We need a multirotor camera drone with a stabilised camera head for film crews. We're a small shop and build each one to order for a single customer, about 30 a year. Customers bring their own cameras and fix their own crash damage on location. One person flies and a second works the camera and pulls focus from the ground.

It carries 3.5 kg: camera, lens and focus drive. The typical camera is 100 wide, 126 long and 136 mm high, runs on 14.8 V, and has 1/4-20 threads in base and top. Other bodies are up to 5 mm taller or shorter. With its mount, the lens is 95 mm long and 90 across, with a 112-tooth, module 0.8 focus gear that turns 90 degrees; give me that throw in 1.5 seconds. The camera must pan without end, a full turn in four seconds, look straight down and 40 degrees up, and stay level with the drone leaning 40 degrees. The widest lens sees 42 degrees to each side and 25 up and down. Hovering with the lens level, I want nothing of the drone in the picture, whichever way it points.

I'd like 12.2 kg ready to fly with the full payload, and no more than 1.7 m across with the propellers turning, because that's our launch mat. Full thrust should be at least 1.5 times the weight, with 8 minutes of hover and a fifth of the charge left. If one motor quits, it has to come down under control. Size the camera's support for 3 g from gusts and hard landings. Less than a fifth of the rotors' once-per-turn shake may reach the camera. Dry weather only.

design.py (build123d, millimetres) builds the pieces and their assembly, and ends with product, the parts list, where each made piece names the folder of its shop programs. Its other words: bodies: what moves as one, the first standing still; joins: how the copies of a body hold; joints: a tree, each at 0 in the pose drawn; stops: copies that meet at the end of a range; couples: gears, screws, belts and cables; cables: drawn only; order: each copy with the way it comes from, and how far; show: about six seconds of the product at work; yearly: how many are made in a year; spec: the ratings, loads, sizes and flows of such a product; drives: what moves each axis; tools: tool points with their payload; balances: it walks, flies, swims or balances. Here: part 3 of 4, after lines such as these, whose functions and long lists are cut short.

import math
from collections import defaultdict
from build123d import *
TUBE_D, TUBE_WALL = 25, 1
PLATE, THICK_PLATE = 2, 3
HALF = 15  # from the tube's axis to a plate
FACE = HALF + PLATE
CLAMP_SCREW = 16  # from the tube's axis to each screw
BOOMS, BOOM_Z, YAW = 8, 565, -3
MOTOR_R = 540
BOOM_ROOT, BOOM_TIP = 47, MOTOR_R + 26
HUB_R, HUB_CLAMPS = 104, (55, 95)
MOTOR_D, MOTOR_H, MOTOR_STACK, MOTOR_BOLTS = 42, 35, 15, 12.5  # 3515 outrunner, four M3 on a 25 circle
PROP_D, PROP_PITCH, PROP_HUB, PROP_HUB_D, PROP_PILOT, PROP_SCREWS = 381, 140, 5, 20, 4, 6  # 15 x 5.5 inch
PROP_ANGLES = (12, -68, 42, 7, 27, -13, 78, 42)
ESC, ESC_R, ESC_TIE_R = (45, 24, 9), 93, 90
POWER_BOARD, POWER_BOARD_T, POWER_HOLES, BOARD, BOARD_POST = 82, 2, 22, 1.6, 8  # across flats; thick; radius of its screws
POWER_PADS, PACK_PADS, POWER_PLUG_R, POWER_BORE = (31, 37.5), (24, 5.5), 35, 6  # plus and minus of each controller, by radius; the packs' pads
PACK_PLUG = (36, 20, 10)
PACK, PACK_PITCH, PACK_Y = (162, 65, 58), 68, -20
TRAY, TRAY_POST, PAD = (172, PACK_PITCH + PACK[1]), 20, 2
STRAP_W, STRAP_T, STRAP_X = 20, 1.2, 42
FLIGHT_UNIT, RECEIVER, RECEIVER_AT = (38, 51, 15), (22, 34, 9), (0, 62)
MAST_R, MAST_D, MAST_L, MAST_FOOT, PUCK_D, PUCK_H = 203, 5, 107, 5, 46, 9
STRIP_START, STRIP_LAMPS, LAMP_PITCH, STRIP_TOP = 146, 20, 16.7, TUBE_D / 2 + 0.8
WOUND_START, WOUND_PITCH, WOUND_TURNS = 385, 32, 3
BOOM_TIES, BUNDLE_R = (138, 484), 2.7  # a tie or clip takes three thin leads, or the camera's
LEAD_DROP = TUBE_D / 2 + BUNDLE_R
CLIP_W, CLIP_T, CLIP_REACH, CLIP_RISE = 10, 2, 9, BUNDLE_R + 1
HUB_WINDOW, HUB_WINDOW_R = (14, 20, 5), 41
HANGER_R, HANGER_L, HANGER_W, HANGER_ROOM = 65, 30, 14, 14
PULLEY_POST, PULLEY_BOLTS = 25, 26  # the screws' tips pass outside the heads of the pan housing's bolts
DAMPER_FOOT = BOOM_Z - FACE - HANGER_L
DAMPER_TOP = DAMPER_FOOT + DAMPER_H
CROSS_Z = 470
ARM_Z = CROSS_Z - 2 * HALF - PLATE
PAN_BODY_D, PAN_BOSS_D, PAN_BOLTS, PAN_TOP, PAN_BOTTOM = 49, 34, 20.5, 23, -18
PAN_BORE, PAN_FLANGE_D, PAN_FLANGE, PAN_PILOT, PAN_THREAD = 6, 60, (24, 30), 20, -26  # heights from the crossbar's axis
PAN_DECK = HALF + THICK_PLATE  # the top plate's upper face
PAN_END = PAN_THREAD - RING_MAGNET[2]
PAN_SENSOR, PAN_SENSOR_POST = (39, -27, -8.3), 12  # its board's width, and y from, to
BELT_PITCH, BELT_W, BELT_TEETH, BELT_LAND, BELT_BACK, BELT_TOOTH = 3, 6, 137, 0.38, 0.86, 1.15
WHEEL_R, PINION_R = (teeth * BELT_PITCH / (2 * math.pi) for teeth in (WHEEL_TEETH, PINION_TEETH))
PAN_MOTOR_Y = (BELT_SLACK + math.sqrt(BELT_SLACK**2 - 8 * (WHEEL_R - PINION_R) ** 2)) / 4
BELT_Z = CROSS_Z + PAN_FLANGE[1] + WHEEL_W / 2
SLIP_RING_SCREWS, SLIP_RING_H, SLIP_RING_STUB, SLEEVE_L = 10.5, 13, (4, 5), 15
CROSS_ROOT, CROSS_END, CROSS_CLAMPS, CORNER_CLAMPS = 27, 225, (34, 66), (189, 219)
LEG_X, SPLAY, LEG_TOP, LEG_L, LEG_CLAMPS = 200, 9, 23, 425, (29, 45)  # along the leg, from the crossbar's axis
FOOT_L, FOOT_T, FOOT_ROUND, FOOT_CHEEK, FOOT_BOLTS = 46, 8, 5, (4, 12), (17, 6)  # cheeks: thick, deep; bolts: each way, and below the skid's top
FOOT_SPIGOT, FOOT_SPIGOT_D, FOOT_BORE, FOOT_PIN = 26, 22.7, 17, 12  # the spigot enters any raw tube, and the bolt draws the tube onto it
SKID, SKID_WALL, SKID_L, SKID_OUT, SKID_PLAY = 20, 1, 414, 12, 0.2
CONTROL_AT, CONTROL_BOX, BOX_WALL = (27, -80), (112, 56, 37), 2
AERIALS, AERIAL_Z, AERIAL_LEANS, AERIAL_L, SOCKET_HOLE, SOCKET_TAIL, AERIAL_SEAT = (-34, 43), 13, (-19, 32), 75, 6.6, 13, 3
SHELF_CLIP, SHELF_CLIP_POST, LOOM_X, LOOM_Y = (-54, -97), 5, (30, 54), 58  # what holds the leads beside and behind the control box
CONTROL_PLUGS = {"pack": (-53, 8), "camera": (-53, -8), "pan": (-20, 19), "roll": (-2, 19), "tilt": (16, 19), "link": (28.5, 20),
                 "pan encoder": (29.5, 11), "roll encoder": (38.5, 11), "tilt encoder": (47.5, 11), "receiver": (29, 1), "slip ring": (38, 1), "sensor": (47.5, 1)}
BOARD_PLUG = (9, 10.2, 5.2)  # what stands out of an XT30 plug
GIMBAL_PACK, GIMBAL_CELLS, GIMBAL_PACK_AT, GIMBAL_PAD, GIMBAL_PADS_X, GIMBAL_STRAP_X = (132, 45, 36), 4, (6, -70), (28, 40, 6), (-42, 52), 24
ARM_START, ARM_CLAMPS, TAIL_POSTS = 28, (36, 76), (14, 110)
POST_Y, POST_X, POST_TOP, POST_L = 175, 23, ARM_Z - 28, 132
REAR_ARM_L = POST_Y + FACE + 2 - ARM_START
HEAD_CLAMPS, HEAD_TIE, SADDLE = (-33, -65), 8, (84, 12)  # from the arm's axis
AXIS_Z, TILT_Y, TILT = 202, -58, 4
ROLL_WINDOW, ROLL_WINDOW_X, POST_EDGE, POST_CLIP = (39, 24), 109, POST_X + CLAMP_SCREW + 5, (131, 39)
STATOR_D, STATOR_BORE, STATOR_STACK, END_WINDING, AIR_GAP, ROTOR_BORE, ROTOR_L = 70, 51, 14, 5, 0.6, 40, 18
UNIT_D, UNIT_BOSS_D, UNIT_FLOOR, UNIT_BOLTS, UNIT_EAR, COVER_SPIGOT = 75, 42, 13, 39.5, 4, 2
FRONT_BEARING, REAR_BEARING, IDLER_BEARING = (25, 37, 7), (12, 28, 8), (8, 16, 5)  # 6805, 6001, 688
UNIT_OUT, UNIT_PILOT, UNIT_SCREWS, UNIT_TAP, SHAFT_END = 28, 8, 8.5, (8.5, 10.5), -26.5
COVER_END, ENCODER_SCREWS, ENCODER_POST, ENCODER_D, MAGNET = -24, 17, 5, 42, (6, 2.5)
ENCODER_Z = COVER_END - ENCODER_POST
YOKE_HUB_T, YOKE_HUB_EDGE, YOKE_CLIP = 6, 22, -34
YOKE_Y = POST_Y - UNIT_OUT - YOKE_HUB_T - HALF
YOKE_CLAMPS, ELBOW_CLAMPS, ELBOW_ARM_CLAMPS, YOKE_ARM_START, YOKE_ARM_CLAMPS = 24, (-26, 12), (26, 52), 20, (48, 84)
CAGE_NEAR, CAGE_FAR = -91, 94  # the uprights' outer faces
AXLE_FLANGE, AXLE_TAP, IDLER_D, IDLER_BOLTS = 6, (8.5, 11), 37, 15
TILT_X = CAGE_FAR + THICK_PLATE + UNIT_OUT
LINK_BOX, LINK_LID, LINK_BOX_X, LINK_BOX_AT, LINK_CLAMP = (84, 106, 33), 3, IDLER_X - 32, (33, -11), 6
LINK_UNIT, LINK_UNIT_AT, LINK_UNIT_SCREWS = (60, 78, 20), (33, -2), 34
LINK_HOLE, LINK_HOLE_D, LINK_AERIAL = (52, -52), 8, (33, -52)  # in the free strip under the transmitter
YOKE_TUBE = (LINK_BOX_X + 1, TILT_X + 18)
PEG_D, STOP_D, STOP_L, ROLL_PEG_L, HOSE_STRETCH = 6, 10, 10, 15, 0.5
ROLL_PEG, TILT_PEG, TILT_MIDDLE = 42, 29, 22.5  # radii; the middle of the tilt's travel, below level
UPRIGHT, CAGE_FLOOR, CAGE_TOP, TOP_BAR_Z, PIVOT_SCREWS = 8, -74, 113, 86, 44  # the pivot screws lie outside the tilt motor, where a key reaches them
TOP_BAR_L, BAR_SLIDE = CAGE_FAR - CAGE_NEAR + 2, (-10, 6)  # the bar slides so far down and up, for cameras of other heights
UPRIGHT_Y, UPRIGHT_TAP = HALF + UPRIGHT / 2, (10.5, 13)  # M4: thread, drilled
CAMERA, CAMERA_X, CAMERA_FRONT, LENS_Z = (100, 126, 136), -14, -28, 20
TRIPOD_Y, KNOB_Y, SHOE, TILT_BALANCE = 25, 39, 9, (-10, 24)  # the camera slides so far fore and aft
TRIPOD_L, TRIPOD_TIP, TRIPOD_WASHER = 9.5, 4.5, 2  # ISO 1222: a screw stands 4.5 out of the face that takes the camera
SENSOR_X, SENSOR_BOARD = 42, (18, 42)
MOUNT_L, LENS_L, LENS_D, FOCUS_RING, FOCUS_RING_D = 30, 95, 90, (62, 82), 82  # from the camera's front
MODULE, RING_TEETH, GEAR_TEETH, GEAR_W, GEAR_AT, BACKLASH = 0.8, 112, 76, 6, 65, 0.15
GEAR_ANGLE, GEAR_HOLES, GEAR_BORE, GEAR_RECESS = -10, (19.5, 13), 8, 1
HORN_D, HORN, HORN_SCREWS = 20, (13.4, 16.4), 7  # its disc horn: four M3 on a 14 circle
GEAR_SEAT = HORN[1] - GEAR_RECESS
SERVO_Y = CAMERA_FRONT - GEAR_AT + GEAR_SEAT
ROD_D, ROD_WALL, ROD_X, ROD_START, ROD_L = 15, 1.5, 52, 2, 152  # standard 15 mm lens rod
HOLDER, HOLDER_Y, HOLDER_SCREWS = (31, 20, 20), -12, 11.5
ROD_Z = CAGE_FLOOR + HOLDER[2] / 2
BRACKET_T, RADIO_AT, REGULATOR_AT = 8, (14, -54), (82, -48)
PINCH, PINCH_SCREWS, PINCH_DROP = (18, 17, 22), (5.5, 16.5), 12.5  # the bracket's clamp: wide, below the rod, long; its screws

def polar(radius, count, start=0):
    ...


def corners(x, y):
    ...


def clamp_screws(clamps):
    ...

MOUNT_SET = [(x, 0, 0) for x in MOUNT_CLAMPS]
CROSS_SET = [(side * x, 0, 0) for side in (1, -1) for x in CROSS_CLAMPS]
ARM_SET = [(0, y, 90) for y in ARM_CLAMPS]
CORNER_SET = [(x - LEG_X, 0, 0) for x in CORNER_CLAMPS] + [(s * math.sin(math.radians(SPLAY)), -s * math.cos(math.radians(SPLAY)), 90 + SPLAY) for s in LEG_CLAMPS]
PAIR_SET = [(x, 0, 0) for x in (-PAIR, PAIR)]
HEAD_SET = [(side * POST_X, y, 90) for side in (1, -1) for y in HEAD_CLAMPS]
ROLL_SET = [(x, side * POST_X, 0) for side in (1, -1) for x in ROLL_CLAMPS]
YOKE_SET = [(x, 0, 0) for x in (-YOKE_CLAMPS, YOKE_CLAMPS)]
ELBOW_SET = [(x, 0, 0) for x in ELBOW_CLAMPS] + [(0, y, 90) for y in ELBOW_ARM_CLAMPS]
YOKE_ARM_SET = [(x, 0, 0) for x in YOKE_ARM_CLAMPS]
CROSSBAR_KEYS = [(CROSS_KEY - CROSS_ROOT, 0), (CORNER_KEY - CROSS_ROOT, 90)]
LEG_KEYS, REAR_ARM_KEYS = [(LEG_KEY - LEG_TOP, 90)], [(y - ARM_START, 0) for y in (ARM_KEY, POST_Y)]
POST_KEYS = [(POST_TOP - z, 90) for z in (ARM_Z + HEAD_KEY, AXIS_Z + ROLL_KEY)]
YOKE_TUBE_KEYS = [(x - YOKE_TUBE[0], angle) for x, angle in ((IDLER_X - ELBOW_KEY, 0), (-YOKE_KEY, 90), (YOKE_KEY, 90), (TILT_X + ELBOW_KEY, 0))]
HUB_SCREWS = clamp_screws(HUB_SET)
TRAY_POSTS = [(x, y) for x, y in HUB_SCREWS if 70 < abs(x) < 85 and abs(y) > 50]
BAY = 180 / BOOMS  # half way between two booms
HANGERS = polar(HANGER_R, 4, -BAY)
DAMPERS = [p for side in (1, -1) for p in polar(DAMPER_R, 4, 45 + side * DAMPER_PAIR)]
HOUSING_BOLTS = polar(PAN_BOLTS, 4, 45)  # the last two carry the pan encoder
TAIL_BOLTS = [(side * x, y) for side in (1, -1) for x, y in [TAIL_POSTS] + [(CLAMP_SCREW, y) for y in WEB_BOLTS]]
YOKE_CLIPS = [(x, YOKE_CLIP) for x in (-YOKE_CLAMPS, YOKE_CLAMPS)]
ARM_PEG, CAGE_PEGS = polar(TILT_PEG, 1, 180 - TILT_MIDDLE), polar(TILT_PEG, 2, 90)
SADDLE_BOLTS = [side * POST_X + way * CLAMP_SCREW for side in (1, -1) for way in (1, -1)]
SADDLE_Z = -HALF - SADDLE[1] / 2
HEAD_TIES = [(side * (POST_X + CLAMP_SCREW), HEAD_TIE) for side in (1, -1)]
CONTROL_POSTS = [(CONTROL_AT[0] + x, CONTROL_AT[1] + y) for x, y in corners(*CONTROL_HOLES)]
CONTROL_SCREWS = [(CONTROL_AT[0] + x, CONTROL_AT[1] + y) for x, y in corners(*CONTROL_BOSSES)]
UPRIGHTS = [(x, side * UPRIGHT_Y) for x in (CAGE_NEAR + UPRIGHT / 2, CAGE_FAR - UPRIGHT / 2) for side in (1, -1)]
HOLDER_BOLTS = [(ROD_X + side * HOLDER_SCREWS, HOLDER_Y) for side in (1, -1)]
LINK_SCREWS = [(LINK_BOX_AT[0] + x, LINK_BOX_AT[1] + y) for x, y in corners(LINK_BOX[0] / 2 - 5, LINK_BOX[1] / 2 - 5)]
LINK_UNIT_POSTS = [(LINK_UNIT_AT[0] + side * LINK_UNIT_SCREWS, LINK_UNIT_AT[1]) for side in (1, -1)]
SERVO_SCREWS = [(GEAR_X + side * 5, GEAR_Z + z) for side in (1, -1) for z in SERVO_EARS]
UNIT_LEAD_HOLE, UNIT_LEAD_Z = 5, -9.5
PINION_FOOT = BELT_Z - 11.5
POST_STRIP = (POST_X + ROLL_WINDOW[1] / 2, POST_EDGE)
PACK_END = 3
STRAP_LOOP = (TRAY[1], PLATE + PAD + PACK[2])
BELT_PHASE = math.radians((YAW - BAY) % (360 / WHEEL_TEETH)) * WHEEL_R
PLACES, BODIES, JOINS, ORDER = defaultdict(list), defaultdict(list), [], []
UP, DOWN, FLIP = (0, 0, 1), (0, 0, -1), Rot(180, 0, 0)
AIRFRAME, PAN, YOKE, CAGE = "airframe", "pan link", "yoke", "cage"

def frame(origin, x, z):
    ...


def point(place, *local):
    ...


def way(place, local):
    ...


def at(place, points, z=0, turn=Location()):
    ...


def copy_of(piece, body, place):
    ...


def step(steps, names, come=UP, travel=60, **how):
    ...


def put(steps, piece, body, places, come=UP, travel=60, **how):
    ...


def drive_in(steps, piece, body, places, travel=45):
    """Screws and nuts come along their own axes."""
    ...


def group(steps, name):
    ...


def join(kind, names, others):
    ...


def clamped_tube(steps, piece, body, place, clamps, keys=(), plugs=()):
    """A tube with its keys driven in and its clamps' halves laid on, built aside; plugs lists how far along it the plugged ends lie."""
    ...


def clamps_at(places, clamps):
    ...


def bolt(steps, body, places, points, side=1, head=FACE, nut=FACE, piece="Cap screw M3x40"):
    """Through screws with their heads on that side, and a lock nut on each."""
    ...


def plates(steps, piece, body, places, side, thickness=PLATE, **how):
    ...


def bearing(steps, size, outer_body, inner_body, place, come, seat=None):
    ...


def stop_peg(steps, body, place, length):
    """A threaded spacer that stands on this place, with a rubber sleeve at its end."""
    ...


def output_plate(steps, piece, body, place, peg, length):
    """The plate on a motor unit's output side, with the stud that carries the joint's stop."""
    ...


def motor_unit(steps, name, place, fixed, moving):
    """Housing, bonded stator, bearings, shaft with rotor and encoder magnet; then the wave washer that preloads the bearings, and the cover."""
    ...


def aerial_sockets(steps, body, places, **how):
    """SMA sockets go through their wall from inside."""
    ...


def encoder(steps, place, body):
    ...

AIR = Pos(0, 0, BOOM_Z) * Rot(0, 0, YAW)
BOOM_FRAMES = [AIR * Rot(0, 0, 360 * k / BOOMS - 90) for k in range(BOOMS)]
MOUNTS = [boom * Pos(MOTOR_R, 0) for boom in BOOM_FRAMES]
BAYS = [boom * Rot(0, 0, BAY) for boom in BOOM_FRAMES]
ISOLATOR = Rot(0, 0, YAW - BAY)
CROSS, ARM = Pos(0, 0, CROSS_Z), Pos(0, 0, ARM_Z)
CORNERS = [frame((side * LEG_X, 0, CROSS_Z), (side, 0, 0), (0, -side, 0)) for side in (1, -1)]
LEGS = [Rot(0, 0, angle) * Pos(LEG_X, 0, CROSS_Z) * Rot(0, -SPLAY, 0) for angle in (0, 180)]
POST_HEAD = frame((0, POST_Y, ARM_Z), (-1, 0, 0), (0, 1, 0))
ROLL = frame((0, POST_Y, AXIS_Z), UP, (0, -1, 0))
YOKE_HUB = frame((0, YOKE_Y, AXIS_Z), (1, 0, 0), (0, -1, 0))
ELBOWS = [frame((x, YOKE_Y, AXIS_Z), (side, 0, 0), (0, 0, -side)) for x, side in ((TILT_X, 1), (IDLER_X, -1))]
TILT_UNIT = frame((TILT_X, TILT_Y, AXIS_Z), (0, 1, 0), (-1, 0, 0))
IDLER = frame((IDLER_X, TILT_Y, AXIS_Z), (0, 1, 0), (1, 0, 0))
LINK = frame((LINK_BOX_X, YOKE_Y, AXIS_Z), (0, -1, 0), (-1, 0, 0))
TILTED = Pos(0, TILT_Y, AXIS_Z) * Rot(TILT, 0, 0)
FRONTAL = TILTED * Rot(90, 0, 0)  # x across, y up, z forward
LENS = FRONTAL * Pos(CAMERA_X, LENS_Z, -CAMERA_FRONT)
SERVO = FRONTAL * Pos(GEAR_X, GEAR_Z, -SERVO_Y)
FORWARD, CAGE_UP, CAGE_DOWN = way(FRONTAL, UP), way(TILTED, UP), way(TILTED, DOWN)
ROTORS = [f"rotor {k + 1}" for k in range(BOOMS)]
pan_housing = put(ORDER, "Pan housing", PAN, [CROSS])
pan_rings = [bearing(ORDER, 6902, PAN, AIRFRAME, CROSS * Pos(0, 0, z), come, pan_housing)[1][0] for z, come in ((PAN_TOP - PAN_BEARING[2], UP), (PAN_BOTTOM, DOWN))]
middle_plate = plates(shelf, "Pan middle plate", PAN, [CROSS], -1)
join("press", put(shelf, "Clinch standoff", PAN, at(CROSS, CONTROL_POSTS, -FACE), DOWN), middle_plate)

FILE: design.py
step(ORDER, [clamped_tube(ORDER, "Crossbar", PAN, side * Pos(CROSS_ROOT, 0), clamps_at([side], CROSS_SET[:2]) + clamps_at([corner], CORNER_SET[:2]), CROSSBAR_KEYS, [CROSS_END - CROSS_ROOT])
             for side, corner in zip((CROSS, CROSS * Rot(0, 0, 180)), CORNERS)])
put(ORDER, "Pan web", PAN, at(CROSS, polar(CLAMP_SCREW, 2)))
put(ORDER, "Spacer 30", PAN, at(CROSS, TAIL_BOLTS[::3], -HALF))
plates(ORDER, "Pan top plate", PAN, [CROSS], 1, THICK_PLATE)
bolt(ORDER, PAN, [CROSS], clamp_screws(CROSS_SET) + TAIL_BOLTS + HOUSING_BOLTS[:2], head=PAN_DECK)
bolt(ORDER, PAN, [CROSS], HOUSING_BOLTS[2:], head=PAN_DECK, nut=0)
drive_in(ORDER, f"Standoff {PAN_SENSOR_POST}", PAN, at(CROSS, HOUSING_BOLTS[2:], -FACE, FLIP), 20)
SHELF_GRIP = CROSS * Pos(*SHELF_CLIP, SHELF_CLIP_POST - HALF) * Rot(0, 0, 90)
put(ORDER, "Spacer 5", PAN, at(CROSS, [SHELF_CLIP], -HALF))
put(ORDER, "Cable clip", PAN, [SHELF_GRIP])
bolt(ORDER, PAN, [SHELF_GRIP], [(0, 0)], 1, CLIP_T, SHELF_CLIP_POST + PLATE, "Button screw M3x16")

# Pan shaft, encoder, pulleys, motor and belt
pan_shaft = put(ORDER, "Pan shaft", AIRFRAME, [CROSS * ISOLATOR], UP, 70)
join("press", pan_rings, pan_shaft)
drive_in(ORDER, "Pan nut", AIRFRAME, [CROSS * Pos(0, 0, PAN_BOTTOM) * FLIP], 20)
join("glue", put(ORDER, "Ring magnet", AIRFRAME, [CROSS * Pos(0, 0, PAN_END)], DOWN, 20), pan_shaft)
PAN_ENCODER = CROSS * Pos(0, 0, -FACE - PAN_SENSOR_POST - BOARD)
put(ORDER, "Pan encoder board", PAN, [PAN_ENCODER], DOWN, 20)
drive_in(ORDER, "Button screw M3x6", PAN, at(PAN_ENCODER, HOUSING_BOLTS[2:], 0, FLIP))
PAN_MOTOR = Pos(0, PAN_MOTOR_Y, CROSS_Z + HALF) * FLIP
PINION_TURN = 90 + math.degrees((BELT_PHASE + BELT_PITCH / 2) / PINION_R)
PINION = Pos(0, PAN_MOTOR_Y, PINION_FOOT) * Rot(0, 0, PINION_TURN)
step(ORDER, [copy_of("Pan motor base", PAN, PAN_MOTOR), copy_of("Pan motor stator", PAN, PAN_MOTOR), copy_of("Pan motor bell", "pan rotor", PAN_MOTOR * Rot(0, 0, -PINION_TURN))], DOWN, 70)
drive_in(ORDER, "Button screw M3x8", PAN, at(CROSS * Pos(0, PAN_MOTOR_Y), polar(MOTOR_BOLTS, 4, 45), PAN_DECK))
put(ORDER, "Pan pinion", "pan rotor", [PINION])
drive_in(ORDER, "Set screw M3x5", "pan rotor", [PINION * Pos(7, 0, 3.5) * Rot(0, 90, 0)], 20)
put(ORDER, "Pan pulley", AIRFRAME, [CROSS * ISOLATOR * Pos(0, 0, PAN_FLANGE[1])])
put(ORDER, "Pan belt", PAN, [Pos(0, 0, BELT_Z)], in_place="wound")  # an endless belt, laid in the large pulley and rolled onto the pinion with the motor slid inward

# Rear arm and slip ring
SADDLE_FRAME = ARM * Pos(0, POST_Y) * Rot(0, 0, 90)
step(ORDER, [clamped_tube(ORDER, "Rear arm", PAN, ARM * Rot(0, 0, 90) * Pos(ARM_START, 0), clamps_at([ARM], ARM_SET) + clamps_at([SADDLE_FRAME], PAIR_SET), REAR_ARM_KEYS, [REAR_ARM_L])], DOWN)
slip_ring = group(ORDER, "slip ring")
plates(slip_ring, "Pan bottom plate", PAN, [ARM], -1)
step(slip_ring, [copy_of("Slip ring body", PAN, ARM * Pos(0, 0, -HALF)), copy_of("Slip ring rotor", AIRFRAME, ARM * Pos(0, 0, -HALF))])
bolt(slip_ring, PAN, [ARM * Pos(0, 0, -HALF)], polar(SLIP_RING_SCREWS, 2), -1, PLATE, 4, "Button screw M3x12")
sleeve = put(slip_ring, "Slip ring sleeve", AIRFRAME, [ARM * Pos(0, 0, SLIP_RING_H + 1 - HALF)], UP, 20)  # the hose turns the rotor and bends, so the capsule floats
step(ORDER, ["@slip ring"], DOWN)
join("press", ["Slip ring rotor-1"] + pan_shaft, sleeve)
bolt(ORDER, PAN, [ARM], clamp_screws(ARM_SET), -1, nut=0, piece="Cap screw M3x45")

# Legs
for k, (corner, side) in enumerate(zip(CORNERS, (1, -1))):
    sole = LEGS[k] * Pos(0, 0, -LEG_TOP - LEG_L - FOOT_T)
    leg_steps = group(ORDER, f"leg {k + 1}")
    put(leg_steps, "Foot", PAN, [sole])
    runner = sole * Pos(SKID_OUT, 0, -SKID / 2) * Rot(0, 0, 90)
    skid = put(leg_steps, "Skid", PAN, [runner], way(sole, DOWN))
    cheek = SKID / 2 + FOOT_CHEEK[0]
    bolt(leg_steps, PAN, [sole * Pos(SKID_OUT, 0, -FOOT_BOLTS[1]) * Rot(0, 90, 0)], polar(FOOT_BOLTS[0], 2, 90), 1, cheek, cheek, "Button screw M3x35")
    for end in (1, -1):
        join("press", drive_in(leg_steps, "Skid plug", PAN, [runner * Pos(end * SKID_L / 2, 0) * Rot(0, end * 90, 0)], 20), skid)
    step(leg_steps, [clamped_tube(leg_steps, "Leg", PAN, LEGS[k] * Pos(0, 0, -LEG_TOP) * Rot(0, 90, 0), clamps_at([corner], CORNER_SET[2:]), LEG_KEYS)], way(sole, UP))
    bolt(leg_steps, PAN, [sole * Pos(0, 0, FOOT_T + FOOT_PIN) * Rot(0, 90, 0)], [(0, 0)], 1, TUBE_D / 2, TUBE_D / 2, "Button screw M3x30")
    plates(ORDER, "Corner plate", PAN, [corner], -1)
    step(ORDER, [f"@leg {k + 1}"], way(corner, UP))
    plates(ORDER, "Corner plate", PAN, [corner], 1)
    bolt(ORDER, PAN, [corner], clamp_screws(CORNER_SET), side)

# Twin post
put(ORDER, "Saddle", PAN, [SADDLE_FRAME * Pos(0, 0, -HALF - SADDLE[1])], DOWN)

put(ORDER, "Cap plate", PAN, [SADDLE_FRAME * Pos(0, 0, HALF)], UP, 20)
bolt(ORDER, PAN, [SADDLE_FRAME], clamp_screws(PAIR_SET), nut=0)
plates(ORDER, "Post head plate", PAN, [POST_HEAD], -1, path=[[0, -10, 0], [0, 0, -100]])
step(ORDER, [clamped_tube(ORDER, "Post", PAN, Pos(x, POST_Y, POST_TOP) * Rot(0, 90, 0), clamps_at([POST_HEAD], HEAD_SET[k:k + 2]) + clamps_at([ROLL], ROLL_SET[k:k + 2]), POST_KEYS)
             for x, k in ((-POST_X, 0), (POST_X, 2))], (0, 1, 0))
put(ORDER, "Spacer 30", PAN, at(POST_HEAD, HEAD_TIES, -HALF), (0, 1, 0))
plates(ORDER, "Post head plate", PAN, [POST_HEAD], 1)
bolt(ORDER, PAN, [POST_HEAD], clamp_screws(HEAD_SET) + HEAD_TIES + [(x, SADDLE_Z) for x in SADDLE_BOLTS])

# Roll joint
roll_front = group(ORDER, "front roll plate")
roll_plate, ROLL_STOP = output_plate(roll_front, "Roll plate", PAN, ROLL, (ROLL_PEG, 0), ROLL_PEG_L)
POST_GRIP = ROLL * Pos(*POST_CLIP, FACE)
drive_in(roll_front, "Cable clip", PAN, [POST_GRIP])
bolt(roll_front, PAN, [POST_GRIP], [(0, 0)], 1, CLIP_T, PLATE, "Button screw M3x10")
step(ORDER, ["@front roll plate"], way(ROLL, UP), 40)
ROLL_MOTOR = motor_unit(ORDER, "roll unit", ROLL, PAN, YOKE)
plates(ORDER, "Roll plate", PAN, [ROLL], -1)
bolt(ORDER, PAN, [ROLL], clamp_screws(ROLL_SET) + polar(UNIT_BOLTS, 4, 45), -1)
encoder(ORDER, ROLL, PAN)

# Yoke with the tilt motor
hub_plate = drive_in(ORDER, "Yoke hub plate", YOKE, [YOKE_HUB * Pos(0, 0, -HALF - YOKE_HUB_T)])
drive_in(ORDER, "Button screw M3x12", YOKE, at(YOKE_HUB, polar(UNIT_SCREWS, 4, 45), -HALF))
LINK_CLAMP_FRAME = Pos(LINK_BOX_X + LINK_CLAMP, YOKE_Y, AXIS_Z)
yoke_clamps = clamps_at([YOKE_HUB], YOKE_SET) + clamps_at(ELBOWS, ELBOW_SET[:2]) + [LINK_CLAMP_FRAME]
step(ORDER, [clamped_tube(ORDER, "Yoke tube", YOKE, Pos(YOKE_TUBE[0], YOKE_Y, AXIS_Z), yoke_clamps, YOKE_TUBE_KEYS, [YOKE_TUBE[1] - YOKE_TUBE[0]])], way(YOKE_HUB, UP))
yoke_front = group(ORDER, "yoke front plate")
plates(yoke_front, "Yoke front plate", YOKE, [YOKE_HUB], 1)
YOKE_GRIPS = at(YOKE_HUB, YOKE_CLIPS, FACE, Rot(0, 0, 90))
drive_in(yoke_front, "Cable clip", YOKE, YOKE_GRIPS)
bolt(yoke_front, YOKE, YOKE_GRIPS, [(0, 0)], 1, CLIP_T, PLATE, "Button screw M3x10")
step(ORDER, ["@yoke front plate"], way(YOKE_HUB, UP), 40)
bolt(ORDER, YOKE, [YOKE_HUB], clamp_screws(YOKE_SET), nut=0)
YOKE_ARMS = [(elbow * Rot(0, 0, 90) * Pos(YOKE_ARM_START, 0), clamps_at([elbow], ELBOW_SET[2:]) + clamps_at([pivot], YOKE_ARM_SET)) for elbow, pivot in zip(ELBOWS, (TILT_UNIT, IDLER))]
plates(ORDER, "Elbow plate", YOKE, ELBOWS[:1], 1)
step(ORDER, [clamped_tube(ORDER, "Yoke arm", YOKE, *YOKE_ARMS[0])])
plates(ORDER, "Elbow plate", YOKE, ELBOWS[:1], -1)
bolt(ORDER, YOKE, ELBOWS[:1], clamp_screws(ELBOW_SET), -1)
_, TILT_STOP = output_plate(group(ORDER, "inner tilt plate"), "Tilt plate", YOKE, TILT_UNIT, ARM_PEG[0], STOP_L)
step(ORDER, ["@inner tilt plate"], way(TILT_UNIT, UP), 40)
TILT_LEADS = TILT_UNIT * Rot(0, 0, -90)  # its leads leave upward
TILT_MOTOR = motor_unit(ORDER, "tilt unit", TILT_LEADS, YOKE, CAGE)
plates(ORDER, "Tilt plate", YOKE, [TILT_UNIT], -1)
bolt(ORDER, YOKE, [TILT_UNIT], clamp_screws(YOKE_ARM_SET) + polar(UNIT_BOLTS, 4, 45), -1)
encoder(ORDER, TILT_LEADS, YOKE)

# Cage
cage = group(ORDER, "cage")
put(cage, "Camera tray", CAGE, [TILTED * Pos(0, 0, CAGE_FLOOR - THICK_PLATE)])
put(cage, "Upright", CAGE, at(TILTED, UPRIGHTS), CAGE_UP)
drive_in(cage, "Cap screw M4x12", CAGE, at(TILTED, UPRIGHTS, CAGE_FLOOR - THICK_PLATE, FLIP))
PIVOTS = [TILTED * frame((x, 0, 0), (0, side, 0), (side, 0, 0)) for x, side in ((CAGE_FAR, 1), (CAGE_NEAR, -1))]
for pivot in PIVOTS:
    put(cage, "Pivot plate", CAGE, [pivot], way(pivot, UP))
    drive_in(cage, "Button screw M3x10", CAGE, at(pivot, corners(UPRIGHT_Y, PIVOT_SCREWS), THICK_PLATE))
CAGE_STOPS = [stop_peg(cage, CAGE, place, STOP_L) for place in at(PIVOTS[0], CAGE_PEGS, THICK_PLATE)]
drive_in(cage, "Button screw M3x10", CAGE, at(PIVOTS[0], CAGE_PEGS, 0, FLIP))
axle = put(cage, "Idler axle", CAGE, [IDLER * Rot(0, 0, TILT)], (-1, 0, 0))
drive_in(cage, "Button screw M3x8", CAGE, at(PIVOTS[1], polar(UNIT_SCREWS, 4, 45), 0, FLIP))
put(cage, "Rod holder", CAGE, [TILTED * Pos(ROD_X, HOLDER_Y, ROD_Z)], CAGE_UP, 40)
bolt(cage, CAGE, [TILTED * Pos(0, 0, CAGE_FLOOR)], HOLDER_BOLTS, 1, HOLDER[2], THICK_PLATE, "Cap screw M3x30")
step(ORDER, ["@cage"], path=[[-10, 0, 0], [0, -200, 0]])
drive_in(ORDER, "Button screw M3x10", CAGE, at(PIVOTS[0], polar(UNIT_SCREWS, 4, 45), 0, FLIP))
PLACES["Motor shaft"][1] *= Rot(0, 0, -TILT)  # its tapped holes turn with the cage

# Idler arm and video link
idler = group(ORDER, "idler arm")
step(idler, [clamped_tube(idler, "Yoke arm", YOKE, *YOKE_ARMS[1])])
plates(idler, "Idler plate", YOKE, [IDLER], -1)
idler_housing = put(idler, "Idler housing", YOKE, [IDLER], way(IDLER, UP))
_, idler_ring = bearing(idler, 688, YOKE, CAGE, IDLER * Pos(0, 0, HALF - IDLER_BEARING[2]), way(IDLER, UP), idler_housing)
plates(idler, "Idler plate", YOKE, [IDLER], 1)
bolt(idler, YOKE, [IDLER], clamp_screws(YOKE_ARM_SET) + polar(IDLER_BOLTS, 3, 180))
step(ORDER, ["@idler arm"], path=[[-20, 0, 0], [0, -250, 0]])
join("press", idler_ring, axle)
put(ORDER, "Washer M4", CAGE, [IDLER * Pos(0, 0, HALF - IDLER_BEARING[2] - 0.8)], way(IDLER, DOWN), 40)
drive_in(ORDER, "Button screw M4x8", CAGE, [IDLER * Pos(0, 0, HALF - IDLER_BEARING[2] - 0.8) * FLIP])
for side in (-1, 1):
    plates(ORDER, "Elbow plate", YOKE, ELBOWS[1:], side)
bolt(ORDER, YOKE, ELBOWS[1:], clamp_screws(ELBOW_SET))
link = group(ORDER, "video link")
link_box = put(link, "Link box", YOKE, [LINK])
join("press", drive_in(link, "Box grommet", YOKE, [LINK * Pos(*LINK_HOLE) * FLIP], 15), link_box)
LINK_SOCKET = LINK * Pos(*LINK_AERIAL) * FLIP
aerial_sockets(link, YOKE, [LINK_SOCKET], come=way(LINK, UP))
put(link, "Video link", YOKE, [LINK * Pos(*LINK_UNIT_AT, BOX_WALL + 9)], way(LINK, UP))
drive_in(link, "Tapping screw", YOKE, at(LINK, LINK_UNIT_POSTS, BOX_WALL + 11))
put(link, "Link lid", YOKE, [LINK * Pos(0, 0, LINK_BOX[2])], way(LINK, UP))
drive_in(link, "Tapping screw", YOKE, at(LINK, LINK_SCREWS, LINK_BOX[2] + LINK_LID))
drive_in(link, "Stub aerial", YOKE, [LINK_SOCKET * Pos(0, 0, AERIAL_SEAT)])
step(ORDER, ["@video link"], way(LINK, UP))
bolt(ORDER, YOKE, [LINK_CLAMP_FRAME], clamp_screws([(0, 0, 0)]), 1, HALF + 4, HALF)

# Camera, top bar and focus drive
camera = [copy_of(piece, CAGE, LENS) for piece in ("Camera body", "Camera bridge", "Lens mount", "Lens barrel")] + [copy_of("Lens glass", CAGE, LENS * Pos(0, 0, LENS_L - 11))]
step(ORDER, camera + [copy_of("Focus ring", "focus ring", LENS * Pos(0, 0, FOCUS_RING[0]) * Rot(0, 0, GEAR_ANGLE))], FORWARD, 180)
TRIPOD = TILTED * Pos(CAMERA_X, TRIPOD_Y, CAGE_FLOOR - THICK_PLATE) * FLIP
drive_in(ORDER, "Tripod washer", CAGE, [TRIPOD])
drive_in(ORDER, "Tripod screw", CAGE, [TRIPOD * Pos(0, 0, TRIPOD_WASHER)])
top_bar = group(ORDER, "top bar")
bar_ends = [FRONTAL * Pos(x, TOP_BAR_Z) for x, _ in UPRIGHTS[::2]]
SHOE_FRAME, SENSOR_FRAME = TILTED * Pos(CAMERA_X, 0, TOP_BAR_Z), TILTED * Pos(SENSOR_X, 0, TOP_BAR_Z)
step(top_bar, [clamped_tube(top_bar, "Top bar", CAGE, TILTED * Pos(CAGE_NEAR - 1, 0, TOP_BAR_Z), bar_ends + clamps_at([SHOE_FRAME], PAIR_SET) + [SENSOR_FRAME], plugs=[0, TOP_BAR_L])])
put(top_bar, "Camera shoe", CAGE, [SHOE_FRAME * Pos(0, 0, -HALF - SHOE)], CAGE_DOWN)
plates(top_bar, "Cap plate", CAGE, [SHOE_FRAME], 1)
bolt(top_bar, CAGE, [SHOE_FRAME], clamp_screws(PAIR_SET), nut=0)
plates(top_bar, "Sensor board", CAGE, [SENSOR_FRAME], 1)
bolt(top_bar, CAGE, [SENSOR_FRAME], clamp_screws([(0, 0, 0)]), 1, HALF + BOARD, HALF)
step(ORDER, ["@top bar"], CAGE_UP)  # it comes down until the shoe lies on the camera
bolt(ORDER, CAGE, bar_ends, clamp_screws([(0, 0, 0)]), 1, HALF + UPRIGHT, HALF + UPRIGHT, "Cap screw M3x55")
drive_in(ORDER, "Camera knob", CAGE, [SHOE_FRAME * Pos(0, KNOB_Y, -HALF)], 65)
rod = put(ORDER, "Lens rod", CAGE, [TILTED * Pos(ROD_X, ROD_START, ROD_Z) * Rot(0, 0, -90)], FORWARD)
focus = group(ORDER, "focus drive")
bracket = put(focus, "Focus bracket", CAGE, [FRONTAL * Pos(0, 0, -SERVO_Y)])
GEAR_TURN = Rot(0, 0, GEAR_ANGLE + 180 + 180 / GEAR_TEETH)
step(focus, [copy_of("Servo case", CAGE, SERVO), copy_of("Servo output", "focus gear", SERVO * GEAR_TURN)], FORWARD)
drive_in(focus, "Tapping screw", CAGE, at(FRONTAL, SERVO_SCREWS, 2.5 - SERVO_Y))
put(focus, "Focus gear", "focus gear", [SERVO * Pos(0, 0, GEAR_SEAT) * GEAR_TURN], FORWARD)
drive_in(focus, "Button screw M3x8", "focus gear", at(SERVO * GEAR_TURN, polar(HORN_SCREWS, 4), GEAR_SEAT + GEAR_W))
bolt(focus, CAGE, [FRONTAL * Pos(ROD_X, ROD_Z - PINCH_DROP, -SERVO_Y) * Rot(0, 90, 0)], [(z, 0) for z in PINCH_SCREWS], 1, PINCH[0] / 2, PINCH[0] / 2, "Cap screw M3x25")
RADIO, REGULATOR = FRONTAL * Pos(*RADIO_AT, -SERVO_Y), FRONTAL * Pos(*REGULATOR_AT, -SERVO_Y) * Rot(0, 0, 18)
join("glue", put(focus, "Focus radio", CAGE, [RADIO], FORWARD), bracket)  # foam tape
join("glue", put(focus, "Focus regulator", CAGE, [REGULATOR], FORWARD), bracket)
step(ORDER, ["@focus drive"], FORWARD, 140, turn={"at": point(TILTED, ROD_X, 0, ROD_Z), "axis": FORWARD, "angle": -12})
join("clamp", ["Rod holder-1"] + bracket, rod)

# Gimbal controller and pack
SHELF_TOP = CROSS * Pos(0, 0, -HALF)
PACK_FOOT = CROSS_Z - FACE - GIMBAL_PAD[2] - GIMBAL_PACK[2]
put(ORDER, "Control board", PAN, [CROSS * Pos(*CONTROL_AT, BOARD_POST - FACE)])
drive_in(ORDER, "Button screw M3x6", PAN, at(CROSS, CONTROL_POSTS, BOARD_POST - FACE + BOARD))
cover = group(ORDER, "control cover")
control_cover = put(cover, "Control cover", PAN, [SHELF_TOP * Pos(*CONTROL_AT)])
SOCKETS = [SHELF_TOP * Pos(CONTROL_AT[0] + x, CONTROL_AT[1] - CONTROL_BOX[1] / 2, AERIAL_Z) * Rot(90, 0, 0) for x in AERIALS]
aerial_sockets(cover, PAN, SOCKETS, path=[[0, 15, 0], [0, 0, -40]])
GIMBAL_RECEIVER = SHELF_TOP * Pos(CONTROL_AT[0] - 5, CONTROL_AT[1] - 8, CONTROL_BOX[2] - BOX_WALL) * Rot(0, 0, -90) * FLIP
join("glue", put(cover, "Receiver", PAN, [GIMBAL_RECEIVER], DOWN, 40), control_cover)  # foam tape
step(ORDER, ["@control cover"])
drive_in(ORDER, "Tapping screw", PAN, at(CROSS, CONTROL_SCREWS, -FACE, FLIP), 25)
drive_in(ORDER, "Clover aerial", PAN, [place * Pos(0, 0, AERIAL_SEAT) * Rot(0, 0, lean - 90) for place, lean in zip(SOCKETS, AERIAL_LEANS)], 20)
BOARD_PLUGS = at(CROSS * Pos(*CONTROL_AT), [CONTROL_PLUGS[name] for name in ("pack", "camera")], BOARD_POST - FACE + BOARD + BOARD_PLUG[2] / 2)
put(ORDER, "Board plug", PAN, BOARD_PLUGS, (-1, 0, 0), 12)
join("glue", put(ORDER, "Gimbal pad", PAN, at(CROSS, [(x, GIMBAL_PACK_AT[1]) for x in GIMBAL_PADS_X], -FACE - GIMBAL_PAD[2]), DOWN, 30), middle_plate)
gimbal_pack = put(ORDER, "Gimbal pack", PAN, [Pos(*GIMBAL_PACK_AT, PACK_FOOT)], DOWN, 30)
strap = put(ORDER, "Gimbal strap", PAN, [Pos(GIMBAL_STRAP_X, GIMBAL_PACK_AT[1], (PACK_FOOT + CROSS_Z - HALF) / 2)], in_place="tied")
join("tie", gimbal_pack + middle_plate, strap)  # the strap closes with hook and loop
GIMBAL_PLUG, GIMBAL_BALANCE_PLUG = frame((-58, 56, 442), (0, -1, 0), (-1, 0, 0)), frame((-88, 24, 420), (0, 1, 0), (1, 0, 0))
put(ORDER, "Gimbal plug", PAN, [GIMBAL_PLUG], (-1, 0, 0), 30)
put(ORDER, "Gimbal balance plug", PAN, [GIMBAL_BALANCE_PLUG], (-1, 0, 0), 30)

# Ties that hold the gimbal's leads
POST_TIE_Z, CROSS_TIE_X, ARM_TIE_Y, BAR_TIE_X = AXIS_Z + 116, -111, 50, 66
join("tie", put(ORDER, "Loom tie", PAN, [CROSS * Pos(sum(LOOM_X) / 2, LOOM_Y, -FACE) * Rot(0, 0, 90)], in_place="tied"), middle_plate)
join("tie", put(ORDER, "Post tie", PAN, [frame((sum(POST_STRIP) / 2, POST_Y - FACE, POST_TIE_Z), UP, (0, 1, 0))], in_place="tied"), roll_plate)
for carrier, body, place in (("Crossbar-2", PAN, CROSS * Pos(CROSS_TIE_X, 0)), ("Yoke arm-1", YOKE, frame((TILT_X, ARM_TIE_Y, AXIS_Z), (0, 1, 0), DOWN)), ("Top bar-1", CAGE, TILTED * Pos(BAR_TIE_X, 0, TOP_BAR_Z) * FLIP)):
    join("tie", put(ORDER, "Tube tie", body, [place], in_place="tied"), [carrier])

# Isolator
isolator = group(ORDER, "isolator")
put(isolator, "Lower damper plate", AIRFRAME, [ISOLATOR * Pos(0, 0, DAMPER_FOOT - THICK_PLATE)])
put(isolator, "Damper", AIRFRAME, at(ISOLATOR, DAMPERS, DAMPER_FOOT))
drive_in(isolator, "Button screw M4x6", AIRFRAME, at(ISOLATOR, DAMPERS, DAMPER_FOOT - THICK_PLATE, FLIP))
put(isolator, "Upper damper plate", AIRFRAME, [ISOLATOR * Pos(0, 0, DAMPER_TOP)])
drive_in(isolator, "Button screw M4x6", AIRFRAME, at(ISOLATOR, DAMPERS, DAMPER_TOP + THICK_PLATE))  # they stop 1 short of the mounts' rubber
put(isolator, f"Standoff {HANGER_L}", AIRFRAME, at(AIR, HANGERS, -FACE - HANGER_L))
drive_in(isolator, "Button screw M3x8", AIRFRAME, at(AIR, HANGERS, -FACE - HANGER_L - THICK_PLATE, FLIP))
put(ORDER, f"Spacer {PULLEY_POST}", AIRFRAME, at(ISOLATOR, polar(PULLEY_BOLTS, 4), DAMPER_TOP - PULLEY_POST))
step(ORDER, ["@isolator"])
drive_in(ORDER, "Cap screw M3x45", AIRFRAME, at(ISOLATOR, polar(PULLEY_BOLTS, 4), DAMPER_TOP + THICK_PLATE), 70)

# Hub
hub = group(ORDER, "hub")
lower_hub = plates(hub, "Lower hub plate", AIRFRAME, [AIR], -1)
join("press", put(hub, "Clinch standoff", AIRFRAME, at(AIR, polar(POWER_HOLES, 4, 45), -FACE), DOWN), lower_hub)
put(hub, "Power board", AIRFRAME, [AIR * Pos(0, 0, BOARD_POST - FACE)])
drive_in(hub, "Button screw M3x6", AIRFRAME, at(AIR, polar(POWER_HOLES, 4, 45), BOARD_POST - FACE + POWER_BOARD_T))
controllers = put(hub, "Speed controller", AIRFRAME, [bay * Pos(ESC_R, 0, -HALF) for bay in BAYS])
ties = put(hub, "Controller tie", AIRFRAME, [bay * Pos(ESC_TIE_R, 0, (ESC[2] - PLATE) / 2 - HALF) for bay in BAYS], in_place="tied")
join("tie", controllers, ties)
join("tie", ties, lower_hub)
MAST = BOOM_FRAMES[BOOMS // 2] * Pos(MAST_R, 0)
boom_clamps = [[boom * Pos(r, 0) for r in HUB_CLAMPS] + clamps_at([mount], MOUNT_SET) for boom, mount in zip(BOOM_FRAMES, MOUNTS)]
boom_clamps[BOOMS // 2].append(MAST)
step(hub, [clamped_tube(hub, "Boom", AIRFRAME, boom * Pos(BOOM_ROOT, 0), clamps, plugs=[BOOM_TIP - BOOM_ROOT]) for boom, clamps in zip(BOOM_FRAMES, boom_clamps)])
booms = [f"Boom-{k + 1}" for k in range(BOOMS)]
upper_hub = plates(hub, "Upper hub plate", AIRFRAME, [AIR], 1)
join("glue", put(hub, "Edge grommet", AIRFRAME, [AIR * Rot(0, 0, angle + side * BAY) * Pos(HUB_WINDOW_R, 0, FACE) for angle in (0, 180) for side in (1, -1)]), upper_hub)  # for the packs' leads
bolt(hub, AIRFRAME, [AIR], [p for p in HUB_SCREWS if p not in TRAY_POSTS], -1)
bolt(hub, AIRFRAME, [AIR], TRAY_POSTS, -1, nut=0)
drive_in(hub, "Standoff 20", AIRFRAME, at(AIR, TRAY_POSTS, FACE))
step(ORDER, ["@hub"])
drive_in(ORDER, "Button screw M3x8", AIRFRAME, at(AIR, HANGERS, -HALF), 70)

# Motors
plates(ORDER, "Mount plate", AIRFRAME, MOUNTS, -1)
SPINDLES = [Pos(*point(mount, 0, 0, FACE)) * Rot(0, 0, angle) for mount, angle in zip(MOUNTS, PROP_ANGLES)]
for mount, spindle, rotor in zip(MOUNTS, SPINDLES, ROTORS):
    motor, seat = group(ORDER, f"motor of {rotor}"), mount * Pos(0, 0, FACE)
    plates(motor, "Motor plate", AIRFRAME, [mount], 1)
    step(motor, [copy_of("Motor base", AIRFRAME, seat), copy_of("Motor stator", AIRFRAME, seat), copy_of("Motor bell", rotor, spindle)])
    drive_in(motor, "Button screw M3x6", AIRFRAME, at(mount, polar(MOTOR_BOLTS, 4, 45), HALF, FLIP))
    step(ORDER, [f"@motor of {rotor}"])
bolt(ORDER, AIRFRAME, MOUNTS, clamp_screws(MOUNT_SET))

# Lights, mast and flight electronics
for k, roll in ((1, 90), (BOOMS - 1, -90)):
    place = BOOM_FRAMES[k] * Pos(STRIP_START, 0) * Rot(roll, 0, 0)
    strip = [copy_of("Red light strip", AIRFRAME, place)]
    lamps = [copy_of("Red lamp", AIRFRAME, place * Pos((n + 0.5) * LAMP_PITCH, 0, STRIP_TOP)) for n in range(STRIP_LAMPS)]
    step(ORDER, strip + lamps, way(place, UP), 20)
    join("solder", lamps, strip)
    join("glue", strip, [booms[k]])  # self-adhesive
for k, colour in ((2, "Green"), (BOOMS - 2, "Blue")):
    join("glue", put(ORDER, f"{colour} light strip", AIRFRAME, [BOOM_FRAMES[k] * Pos(WOUND_START, 0)], in_place="wound"), [booms[k]])
join("tie", put(ORDER, "Tube tie", AIRFRAME, [boom * Pos(r, 0) for r in BOOM_TIES for boom in BOOM_FRAMES], in_place="tied"), booms)
mast_foot = plates(ORDER, "Mast foot", AIRFRAME, [MAST], 1)
bolt(ORDER, AIRFRAME, [MAST], clamp_screws([(0, 0, 0)]), 1, HALF + MAST_FOOT, HALF)
mast = put(ORDER, "Mast", AIRFRAME, [MAST * Pos(0, 0, HALF + MAST_FOOT)])
PUCK = MAST * Pos(0, 0, HALF + MAST_FOOT + MAST_L + 2)
puck_seat = put(ORDER, "Puck seat", AIRFRAME, [PUCK * Pos(0, 0, -2)])
join("glue", mast_foot + puck_seat, mast)
join("glue", put(ORDER, "Satellite puck", AIRFRAME, [PUCK]), puck_seat)  # foam tape
flight_pad = put(ORDER, "Flight pad", AIRFRAME, [AIR * Pos(0, 0, FACE)])
join("glue", upper_hub + put(ORDER, "Flight controller", AIRFRAME, [AIR * Pos(0, 0, FACE + PAD)]), flight_pad)
join("glue", put(ORDER, "Receiver", AIRFRAME, [AIR * Pos(*RECEIVER_AT, FACE)]), upper_hub)

# Flight packs and propellers
TRAY_FRAME = AIR * Pos(0, 0, FACE + TRAY_POST)
tray = put(ORDER, "Battery tray", AIRFRAME, [TRAY_FRAME])
drive_in(ORDER, "Button screw M3x8", AIRFRAME, at(TRAY_FRAME, TRAY_POSTS, PLATE))
join("glue", put(ORDER, "Battery pad", AIRFRAME, [TRAY_FRAME * Pos(0, PACK_Y, PLATE)]), tray)
PACKS = at(TRAY_FRAME, [(0, PACK_Y + side * PACK_PITCH / 2) for side in (-1, 1)], PLATE + PAD)
packs = []
for place in PACKS:
    packs.append(copy_of("Flight pack", AIRFRAME, place))
    ends = [copy_of("Pack end", AIRFRAME, place * frame((side * (PACK[0] / 2 - PACK_END), 0, PACK[2] / 2), (0, 1, 0), (side, 0, 0))) for side in (1, -1)]
    step(ORDER, packs[-1:] + ends)
    join("glue", ends, packs[-1:])  # adhesive tape
for piece, x in (("Pack strap", -STRAP_X), ("Tailed pack strap", STRAP_X)):
    join("tie", packs + tray, put(ORDER, piece, AIRFRAME, [TRAY_FRAME * Pos(x, PACK_Y, STRAP_LOOP[1] / 2)], in_place="tied"))  # hook and loop
PACK_PLUGS = [AIR * Pos(side * 115, y, 35) * Rot(0, 0, 90 - 90 * side) * Rot(0, -20, 0) for side, y in ((1, -42), (-1, 14))]
BALANCE_PLUGS = [AIR * Pos(side * 102, PACK_Y - side * PACK_PITCH / 2 - 20, 73) * Rot(0, 0, 90 - 90 * side) * Rot(0, -25, 0) for side in (1, -1)]
put(ORDER, "Pack plug", AIRFRAME, PACK_PLUGS, UP, 30)
put(ORDER, "Balance plug", AIRFRAME, BALANCE_PLUGS, UP, 30)
for hand, piece in enumerate(("Left propeller", "Right propeller")):
    step(ORDER, [copy_of(piece, rotor, spindle * Pos(0, 0, MOTOR_H)) for spindle, rotor in list(zip(SPINDLES, ROTORS))[hand::2]])
step(ORDER, [copy_of("Propeller cap", rotor, spindle * Pos(0, 0, MOTOR_H + PROP_HUB)) for spindle, rotor in zip(SPINDLES, ROTORS)])
step(ORDER, [copy_of("Button screw M3x12", rotor, place) for spindle, rotor in zip(SPINDLES, ROTORS) for place in at(spindle, polar(PROP_SCREWS, 2, 90), MOTOR_H + PROP_HUB + PLATE)])

# ---------------------------------------------------------------- Harness
def lead(diameter, colour, *legs, bend=0):
    """Each leg is a body and the corners of the way on it, which are rounded; between two legs the lead hangs free."""
    through = []
    for body, way_points in legs:
        stops = [Vector(p) for p in way_points]
        runs = [b - a for a, b in zip(stops, stops[1:])]
        halves = [0] + [math.tan(math.radians(a.get_angle(b)) / 2) for a, b in zip(runs, runs[1:])] + [0]
        room = [run.length / (halves[k] + halves[k + 1] + 1e-6) for k, run in enumerate(runs)]
        cuts = [0] + [half * min(bend or 3.3 * diameter, room[k], room[k + 1]) for k, half in enumerate(halves[1:-1])] + [0]
        for k, run in enumerate(runs):
            heading = run.normalized()
            ends = [stops[k] + heading * cuts[k], stops[k + 1] - heading * cuts[k + 1]]
            for end in ends if (ends[1] - ends[0]).length > 0.5 else ends[k == len(runs) - 1:][:1]:
                through.append([body, [round(v, 2) for v in end], [round(v, 3) for v in heading]])
    return {"d": diameter, "finish": f"{colour} rubber", "through": through}


def on(place, *points):
    return [point(place, *p) for p in points]


def airframe_lead(diameter, colour, points, bend=0):
    return lead(diameter, colour, (AIRFRAME, points), bend=bend)

# Supply rails
#   22.2 V, 90 A in hover, 216 A at full thrust, 268 A in a burst: two flight packs -> anti-spark plugs -> Power board -> eight 40 A speed controllers
#   12 V, 0.5 A: 1 A fuse and converter on the Power board -> four light strips
#   5 V, 0.6 A: a 3 A fuse and converter of its own on the Power board -> flight controller -> receiver, satellite puck
#   14.8 V, 4 A, 9 A with all motors held at their current limits, 20 A fuse: gimbal pack -> Control board -> three 8 A motor drivers, camera, video link
#   5 V and 3.3 V, 0.3 A: converters on the Control board -> processor, encoders, sensor, operator's receiver
#   6 V, 1.5 A: camera's socket -> focus regulator -> focus radio -> lens servo
# Rotor motors: three 16 AWG phases from their speed controllers, in the rotors' wash under the booms; sensorless, commanded by the flight controller.
# Pack leads are 10 AWG, controller leads 14 AWG. Any other lead that runs alone is a sheath with all its cores
# Pan, roll, tilt motors: drivers U2, U3, U4, plugs J3, J4, J5. Each driver has its own current, enable and fault lines; the processor holds pan to 2.5 A, the others to 3.4 A.
# Roll, tilt and pan encoders: J6, J7, J12 (JST GH, 3 ways, 3.3 V). Camera sensor: J8 (4 ways, 3.3 V). Operator's receiver: J10 (5 ways, 5 V).
# Heading and arming cross the pan joint by the slip ring: J9. No brakes or fans; the pilot disarms by radio and pulls the plugs.
CABLES, BUNDLE = [], polar(1.45, 3, -90)  # three leads side by side in a tie or clip
PADS, ESC_TOP = BOARD_POST - FACE + POWER_BOARD_T, ESC[2] - HALF
for k, (boom, bay) in enumerate(zip(BOOM_FRAMES, BAYS)):
    for colour, pad, end, arch in zip(("red", "black"), POWER_PADS, (81, 74), (9, 5)):
        CABLES.append(airframe_lead(3, colour, on(bay, (pad, 0, PADS), (pad, 0, arch), (end, 0, arch), (end, 0, ESC_TOP))))
    aside = 6 * (-1) ** k
    signal = on(bay, (84, aside, ESC_TOP), (84, aside, 25), (40, aside, 25))
    inner = Vector(point(AIR.inverse(), *signal[-1]))
    reach = min(FLIGHT_UNIT[0] / 2 / abs(inner.X), FLIGHT_UNIT[1] / 2 / abs(inner.Y))
    CABLES.append(airframe_lead(1.5, "black", signal + on(AIR, (reach * inner.X, reach * inner.Y, 25))))
    for phase, (y, z) in zip((0, 1, -1), BUNDLE):
        tied, wide = z - LEAD_DROP, 2.5 * phase
        CABLES.append(airframe_lead(2.3, "black", on(bay, (ESC_R + ESC[0] / 2, -6 - wide, -10.5), (132 - wide, -6 - wide, -11)) + on(
            boom, (122 + wide, y, tied), (BOOM_TIES[0] + 10, y, tied), (MAST_R - 20, y, z - 18.5), (320, y, z - 18.5 - 2 * (k % 3)), (BOOM_TIES[1] - 30, y, tied), (BOOM_TIES[1] + 8, y, tied),
            (MOTOR_R - 22, wide, -30), (BOOM_TIP + 6, wide, -26), (BOOM_TIP + 6, wide, FACE + 3), (MOTOR_R + MOTOR_D / 2 - 8.5, wide, FACE + 3))))

for k, side, end in ((1, -1, STRIP_START), (BOOMS - 1, 1, STRIP_START), (2, 1, WOUND_START + 13.5), (BOOMS - 2, 1, WOUND_START + 13.5)):
    CABLES.append(airframe_lead(1.5, "black", on(BOOM_FRAMES[k], (POWER_PLUG_R, 0, PADS + 6), (POWER_PLUG_R, 0, 8), *[(x, side * y, z) for x, y, z in (
        (44, 18.2, -2), (63, 26.1, -2), (104, 22, 0), (125, 14.5, 0), (end, 14.3, 0))])))
rear = FLIGHT_UNIT[1] / 2
CABLES += [
    airframe_lead(1.5, "red", on(AIR, (0, POWER_PLUG_R, PADS + 6), (0, POWER_PLUG_R, 7), (11, 40, 8), (11, 40, 29), (11, rear, 29))),
    airframe_lead(1.5, "black", on(AIR, (4, RECEIVER_AT[1] - RECEIVER[1] / 2, 23), (4, rear, 23))),
    airframe_lead(2.5, "black", on(PUCK, (8, 18, 1.5), (10, 20, -25), (6, 20, -80)) + on(MAST, (-18, 6, 20), (-50, 0, 19)) + on(AIR, (0, 112, 20), (-4, 90, 31), (-4, rear, 31)), 30),
    airframe_lead(2, "black", [(0, 0, ARM_Z - HALF + SLIP_RING_H - SLIP_RING_STUB[1])] + on(AIR, (0, 0, 12.5), (0, -28, 12), (-11, -40, 9), (-11, -40, 29), (-11, -rear, 29))),
]
for side, bay, bow in ((1, BAYS[2], [(80, 82, 22)]), (-1, BAYS[4], [])):  # the receiver's two aerials hang clear of the hub
    CABLES.append(airframe_lead(1.2, "black", on(AIR, (5 * side, RECEIVER_AT[1] + RECEIVER[1] / 2, 22), (5 * side, HUB_R + 6, 22), *bow) + on(bay, (HUB_R + 18, 6, 22), (HUB_R + 18, 6, -45))))

for plug, balance, side, pack_y, rise in zip(PACK_PLUGS, BALANCE_PLUGS, (1, -1), (PACK_Y - PACK_PITCH / 2, PACK_Y + PACK_PITCH / 2), ([(114, 77), (151, 77)], [(116, 90), (150, 80)])):
    for colour, pole in (("red", 1), ("black", -1)):
        y = pack_y + 5 * pole
        CABLES.append(airframe_lead(5.5, colour, on(AIR, (side * PACK[0] / 2, y, 60), *[(side * x, y, z) for x, z in rise]) + on(plug, (PACK_PLUG[0] / 2 + 20, 5 * pole * side, 0), (PACK_PLUG[0] / 2, 5 * pole * side, 0)), 20))
        CABLES.append(airframe_lead(5.5, colour, on(plug, (-PACK_PLUG[0] / 2, 5 * pole * side, 0), (-PACK_PLUG[0] / 2 - 11, 5 * pole * side, 0))
                                    + on(AIR, (side * 64, 15 * pole - 10 * (side > 0), 29), (side * 46, 16 * pole, 31), (side * PACK_PADS[0], pole * PACK_PADS[1], PADS))))
    CABLES.append(airframe_lead(3, "red", on(AIR, (side * PACK[0] / 2, pack_y - 20, 66)) + on(balance, (-8, 0, 0), (-4, 0, 0))))

BOARD_TOP, TRUNK_Z, LOOM_Z, LOOP_Z = CROSS_Z + BOARD_POST - FACE + BOARD, CROSS_Z - 31, CROSS_Z - FACE - BUNDLE_R / 2, AXIS_Z + 75


def socket(name, height):
    return CONTROL_AT[0] + CONTROL_PLUGS[name][0], CONTROL_AT[1] + CONTROL_PLUGS[name][1], BOARD_TOP + height


def trunk(name, height, lane):
    """From a plug up, out at the back of the control box and down in front of the crossbar."""
    over = BOARD_TOP + max(height + 7.5, 21)
    return [socket(name, height), (*socket(name, height)[:2], over), (lane, -31, over), (lane, -31, TRUNK_Z)]


def loom(name, height, lane):
    """On under the crossbar, and up into the tie beside the rear arm."""
    return trunk(name, height, lane) + [(lane, LOOM_Y - 32, TRUNK_Z), (lane, LOOM_Y - 12, LOOM_Z)]


def through(clip, along, u=0, v=0):
    """A lead's straight way through a clip, which starts and ends so far from its middle."""
    mouth = math.copysign(CLIP_W / 2, along)
    return on(clip, *[(CLIP_REACH + v, y, CLIP_RISE + u) for y in (-along, -mouth, mouth, along)])


def across_roll(name, height, lane, ahead, *on_yoke):
    """Down the front of the post, through its tie; the lead meets the roll axis so far ahead of the yoke, where it only has to bend."""
    clear, tied, y = POST_Y - 28, POST_Y - FACE - BUNDLE_R / 2, YOKE_Y - ahead
    return [(PAN, loom(name, height, lane) + [(lane, clear, LOOM_Z), (lane, clear, POST_TIE_Z + 25), (lane, tied, POST_TIE_Z + 9), (lane, tied, POST_TIE_Z - 9), (lane - 25, y, LOOP_Z + 20), (lane - 25, y, LOOP_Z)]),
            (YOKE, [(0, y, AXIS_Z), (0, y, on_yoke[0][2]), *on_yoke])]


def over_arm(side):
    """Into the tie on the tilt motor's arm."""
    return [(TILT_X + 1.3 * side, ARM_TIE_Y + y, AXIS_Z + z) for y, z in ((24, 25), (6, LEAD_DROP - 0.5), (-6, LEAD_DROP - 0.5), (-20, 26))]


def across_tilt(x):
    """The lead comes to the tilt axis from behind, between the ways of the tray and the top bar."""
    return [(x, TILT_Y + r * math.cos(math.radians(28)), AXIS_Z + r * math.sin(math.radians(28))) for r in (160, 122)]


ARM_TOP, WINDING, ENCODER_PLUG = AXIS_Z + 28, STATOR_D / 2 - 2, ENCODER_Z + 2.1
MOTOR_PLUG, LINK_PLUG, SIGNAL_PLUG = 16.5, 7, 4.3  # JST VH, XH and GH, above the board


def into_link(side):
    """Through the link box's grommet, and into the side of the transmitter."""
    x, y = LINK_HOLE[0] + 1.5 * side, LINK_HOLE[1]
    return on(LINK, (x, y, -12), (x, y, 12), (x, LINK_UNIT_AT[1] - LINK_UNIT[1] / 2, 12))


CABLES += [
    lead(2.5, "black", (PAN, trunk("slip ring", SIGNAL_PLUG, 27)[:-1] + [(27, -31, ARM_Z - 28), (0, 0, ARM_Z - 28), (0, 0, ARM_Z - HALF)])),
    lead(2, "black", (PAN, trunk("pan encoder", SIGNAL_PLUG, 29.5)[:-1] + on(PAN_ENCODER, (29.5, -38, 3.7), (0, -38, 3.7), (0, PAN_SENSOR[1] + 4, 3.7)))),
    lead(2.5, "black", (PAN, loom("pan", MOTOR_PLUG, 32) + [(32, PAN_MOTOR_Y, LOOM_Z), (32, PAN_MOTOR_Y, CROSS_Z + HALF - 3), (MOTOR_D / 2 - 8.5, PAN_MOTOR_Y, CROSS_Z + HALF - 3)])),
    lead(2.5, "black", (PAN, loom("roll", MOTOR_PLUG, 48) + [(48, POST_Y - UNIT_LEAD_Z, LOOM_Z)] + on(ROLL, (60, -48, UNIT_LEAD_Z), (60, 0, UNIT_LEAD_Z), (WINDING, 0, UNIT_LEAD_Z)))),
    lead(2.5, "black", (PAN, loom("roll encoder", SIGNAL_PLUG, 51.5) + [(51.5, POST_Y - ENCODER_PLUG, LOOM_Z)] + on(ROLL, (60, -51.5, ENCODER_PLUG), (60, 0, ENCODER_PLUG), (ENCODER_D / 2 - 1, 0, ENCODER_PLUG)))),
    lead(2.5, "black", *across_roll("tilt", MOTOR_PLUG, 35.8, 29.5, *through(YOKE_GRIPS[1], -8, *BUNDLE[1]), (54, YOKE_Y - 26, AXIS_Z - 24), (85, YOKE_Y - 27, ARM_TOP), (TILT_X - 1.3, YOKE_Y - 27, ARM_TOP), *over_arm(-1),
                                    (TILT_X - UNIT_LEAD_Z, TILT_Y + 65, ARM_TOP), *on(TILT_LEADS, (52, 35, UNIT_LEAD_Z), (52, 0, UNIT_LEAD_Z), (WINDING, 0, UNIT_LEAD_Z)))),
    lead(2.5, "black", *across_roll("tilt encoder", SIGNAL_PLUG, 38.3, 32, *through(YOKE_GRIPS[1], -8, *BUNDLE[2]), (54, YOKE_Y - 29, AXIS_Z - 24), (82, YOKE_Y - 30, ARM_TOP + 3), (TILT_X + 1.3, YOKE_Y - 30, ARM_TOP + 3), *over_arm(1),
                                    (TILT_X + 8, TILT_Y + 72, ARM_TOP + 2), (TILT_X - ENCODER_PLUG, TILT_Y + 50, ARM_TOP + 3),
                                    *on(TILT_LEADS, (36, 20, ENCODER_PLUG), (36, 0, ENCODER_PLUG), (ENCODER_D / 2 - 1, 0, ENCODER_PLUG)))),
    lead(2.5, "black", *across_roll("sensor", SIGNAL_PLUG, 40.8, 34.5, *through(YOKE_GRIPS[1], -8, *BUNDLE[0]), (48, YOKE_Y - 32, AXIS_Z - 24), *across_tilt(68)),
         (CAGE, on(TILTED, (68, 0, 0), (68, -22, -10), (80, -22, TOP_BAR_Z - 25), (80, -22, TOP_BAR_Z + 16), (80, 0, TOP_BAR_Z + 16), (BAR_TIE_X - 4, 0, TOP_BAR_Z + 16))
          + on(SENSOR_FRAME, (12, 0, 19), (SENSOR_BOARD[0] / 2 - 1, 0, 19)))),
    lead(2, "red", *across_roll("link", LINK_PLUG, 43.2, 37, (-60, YOKE_Y - 37, AXIS_Z - 32), (LINK_BOX_X + 32, YOKE_Y - LINK_HOLE[0] + 1.5, AXIS_Z - 38), *into_link(-1))),
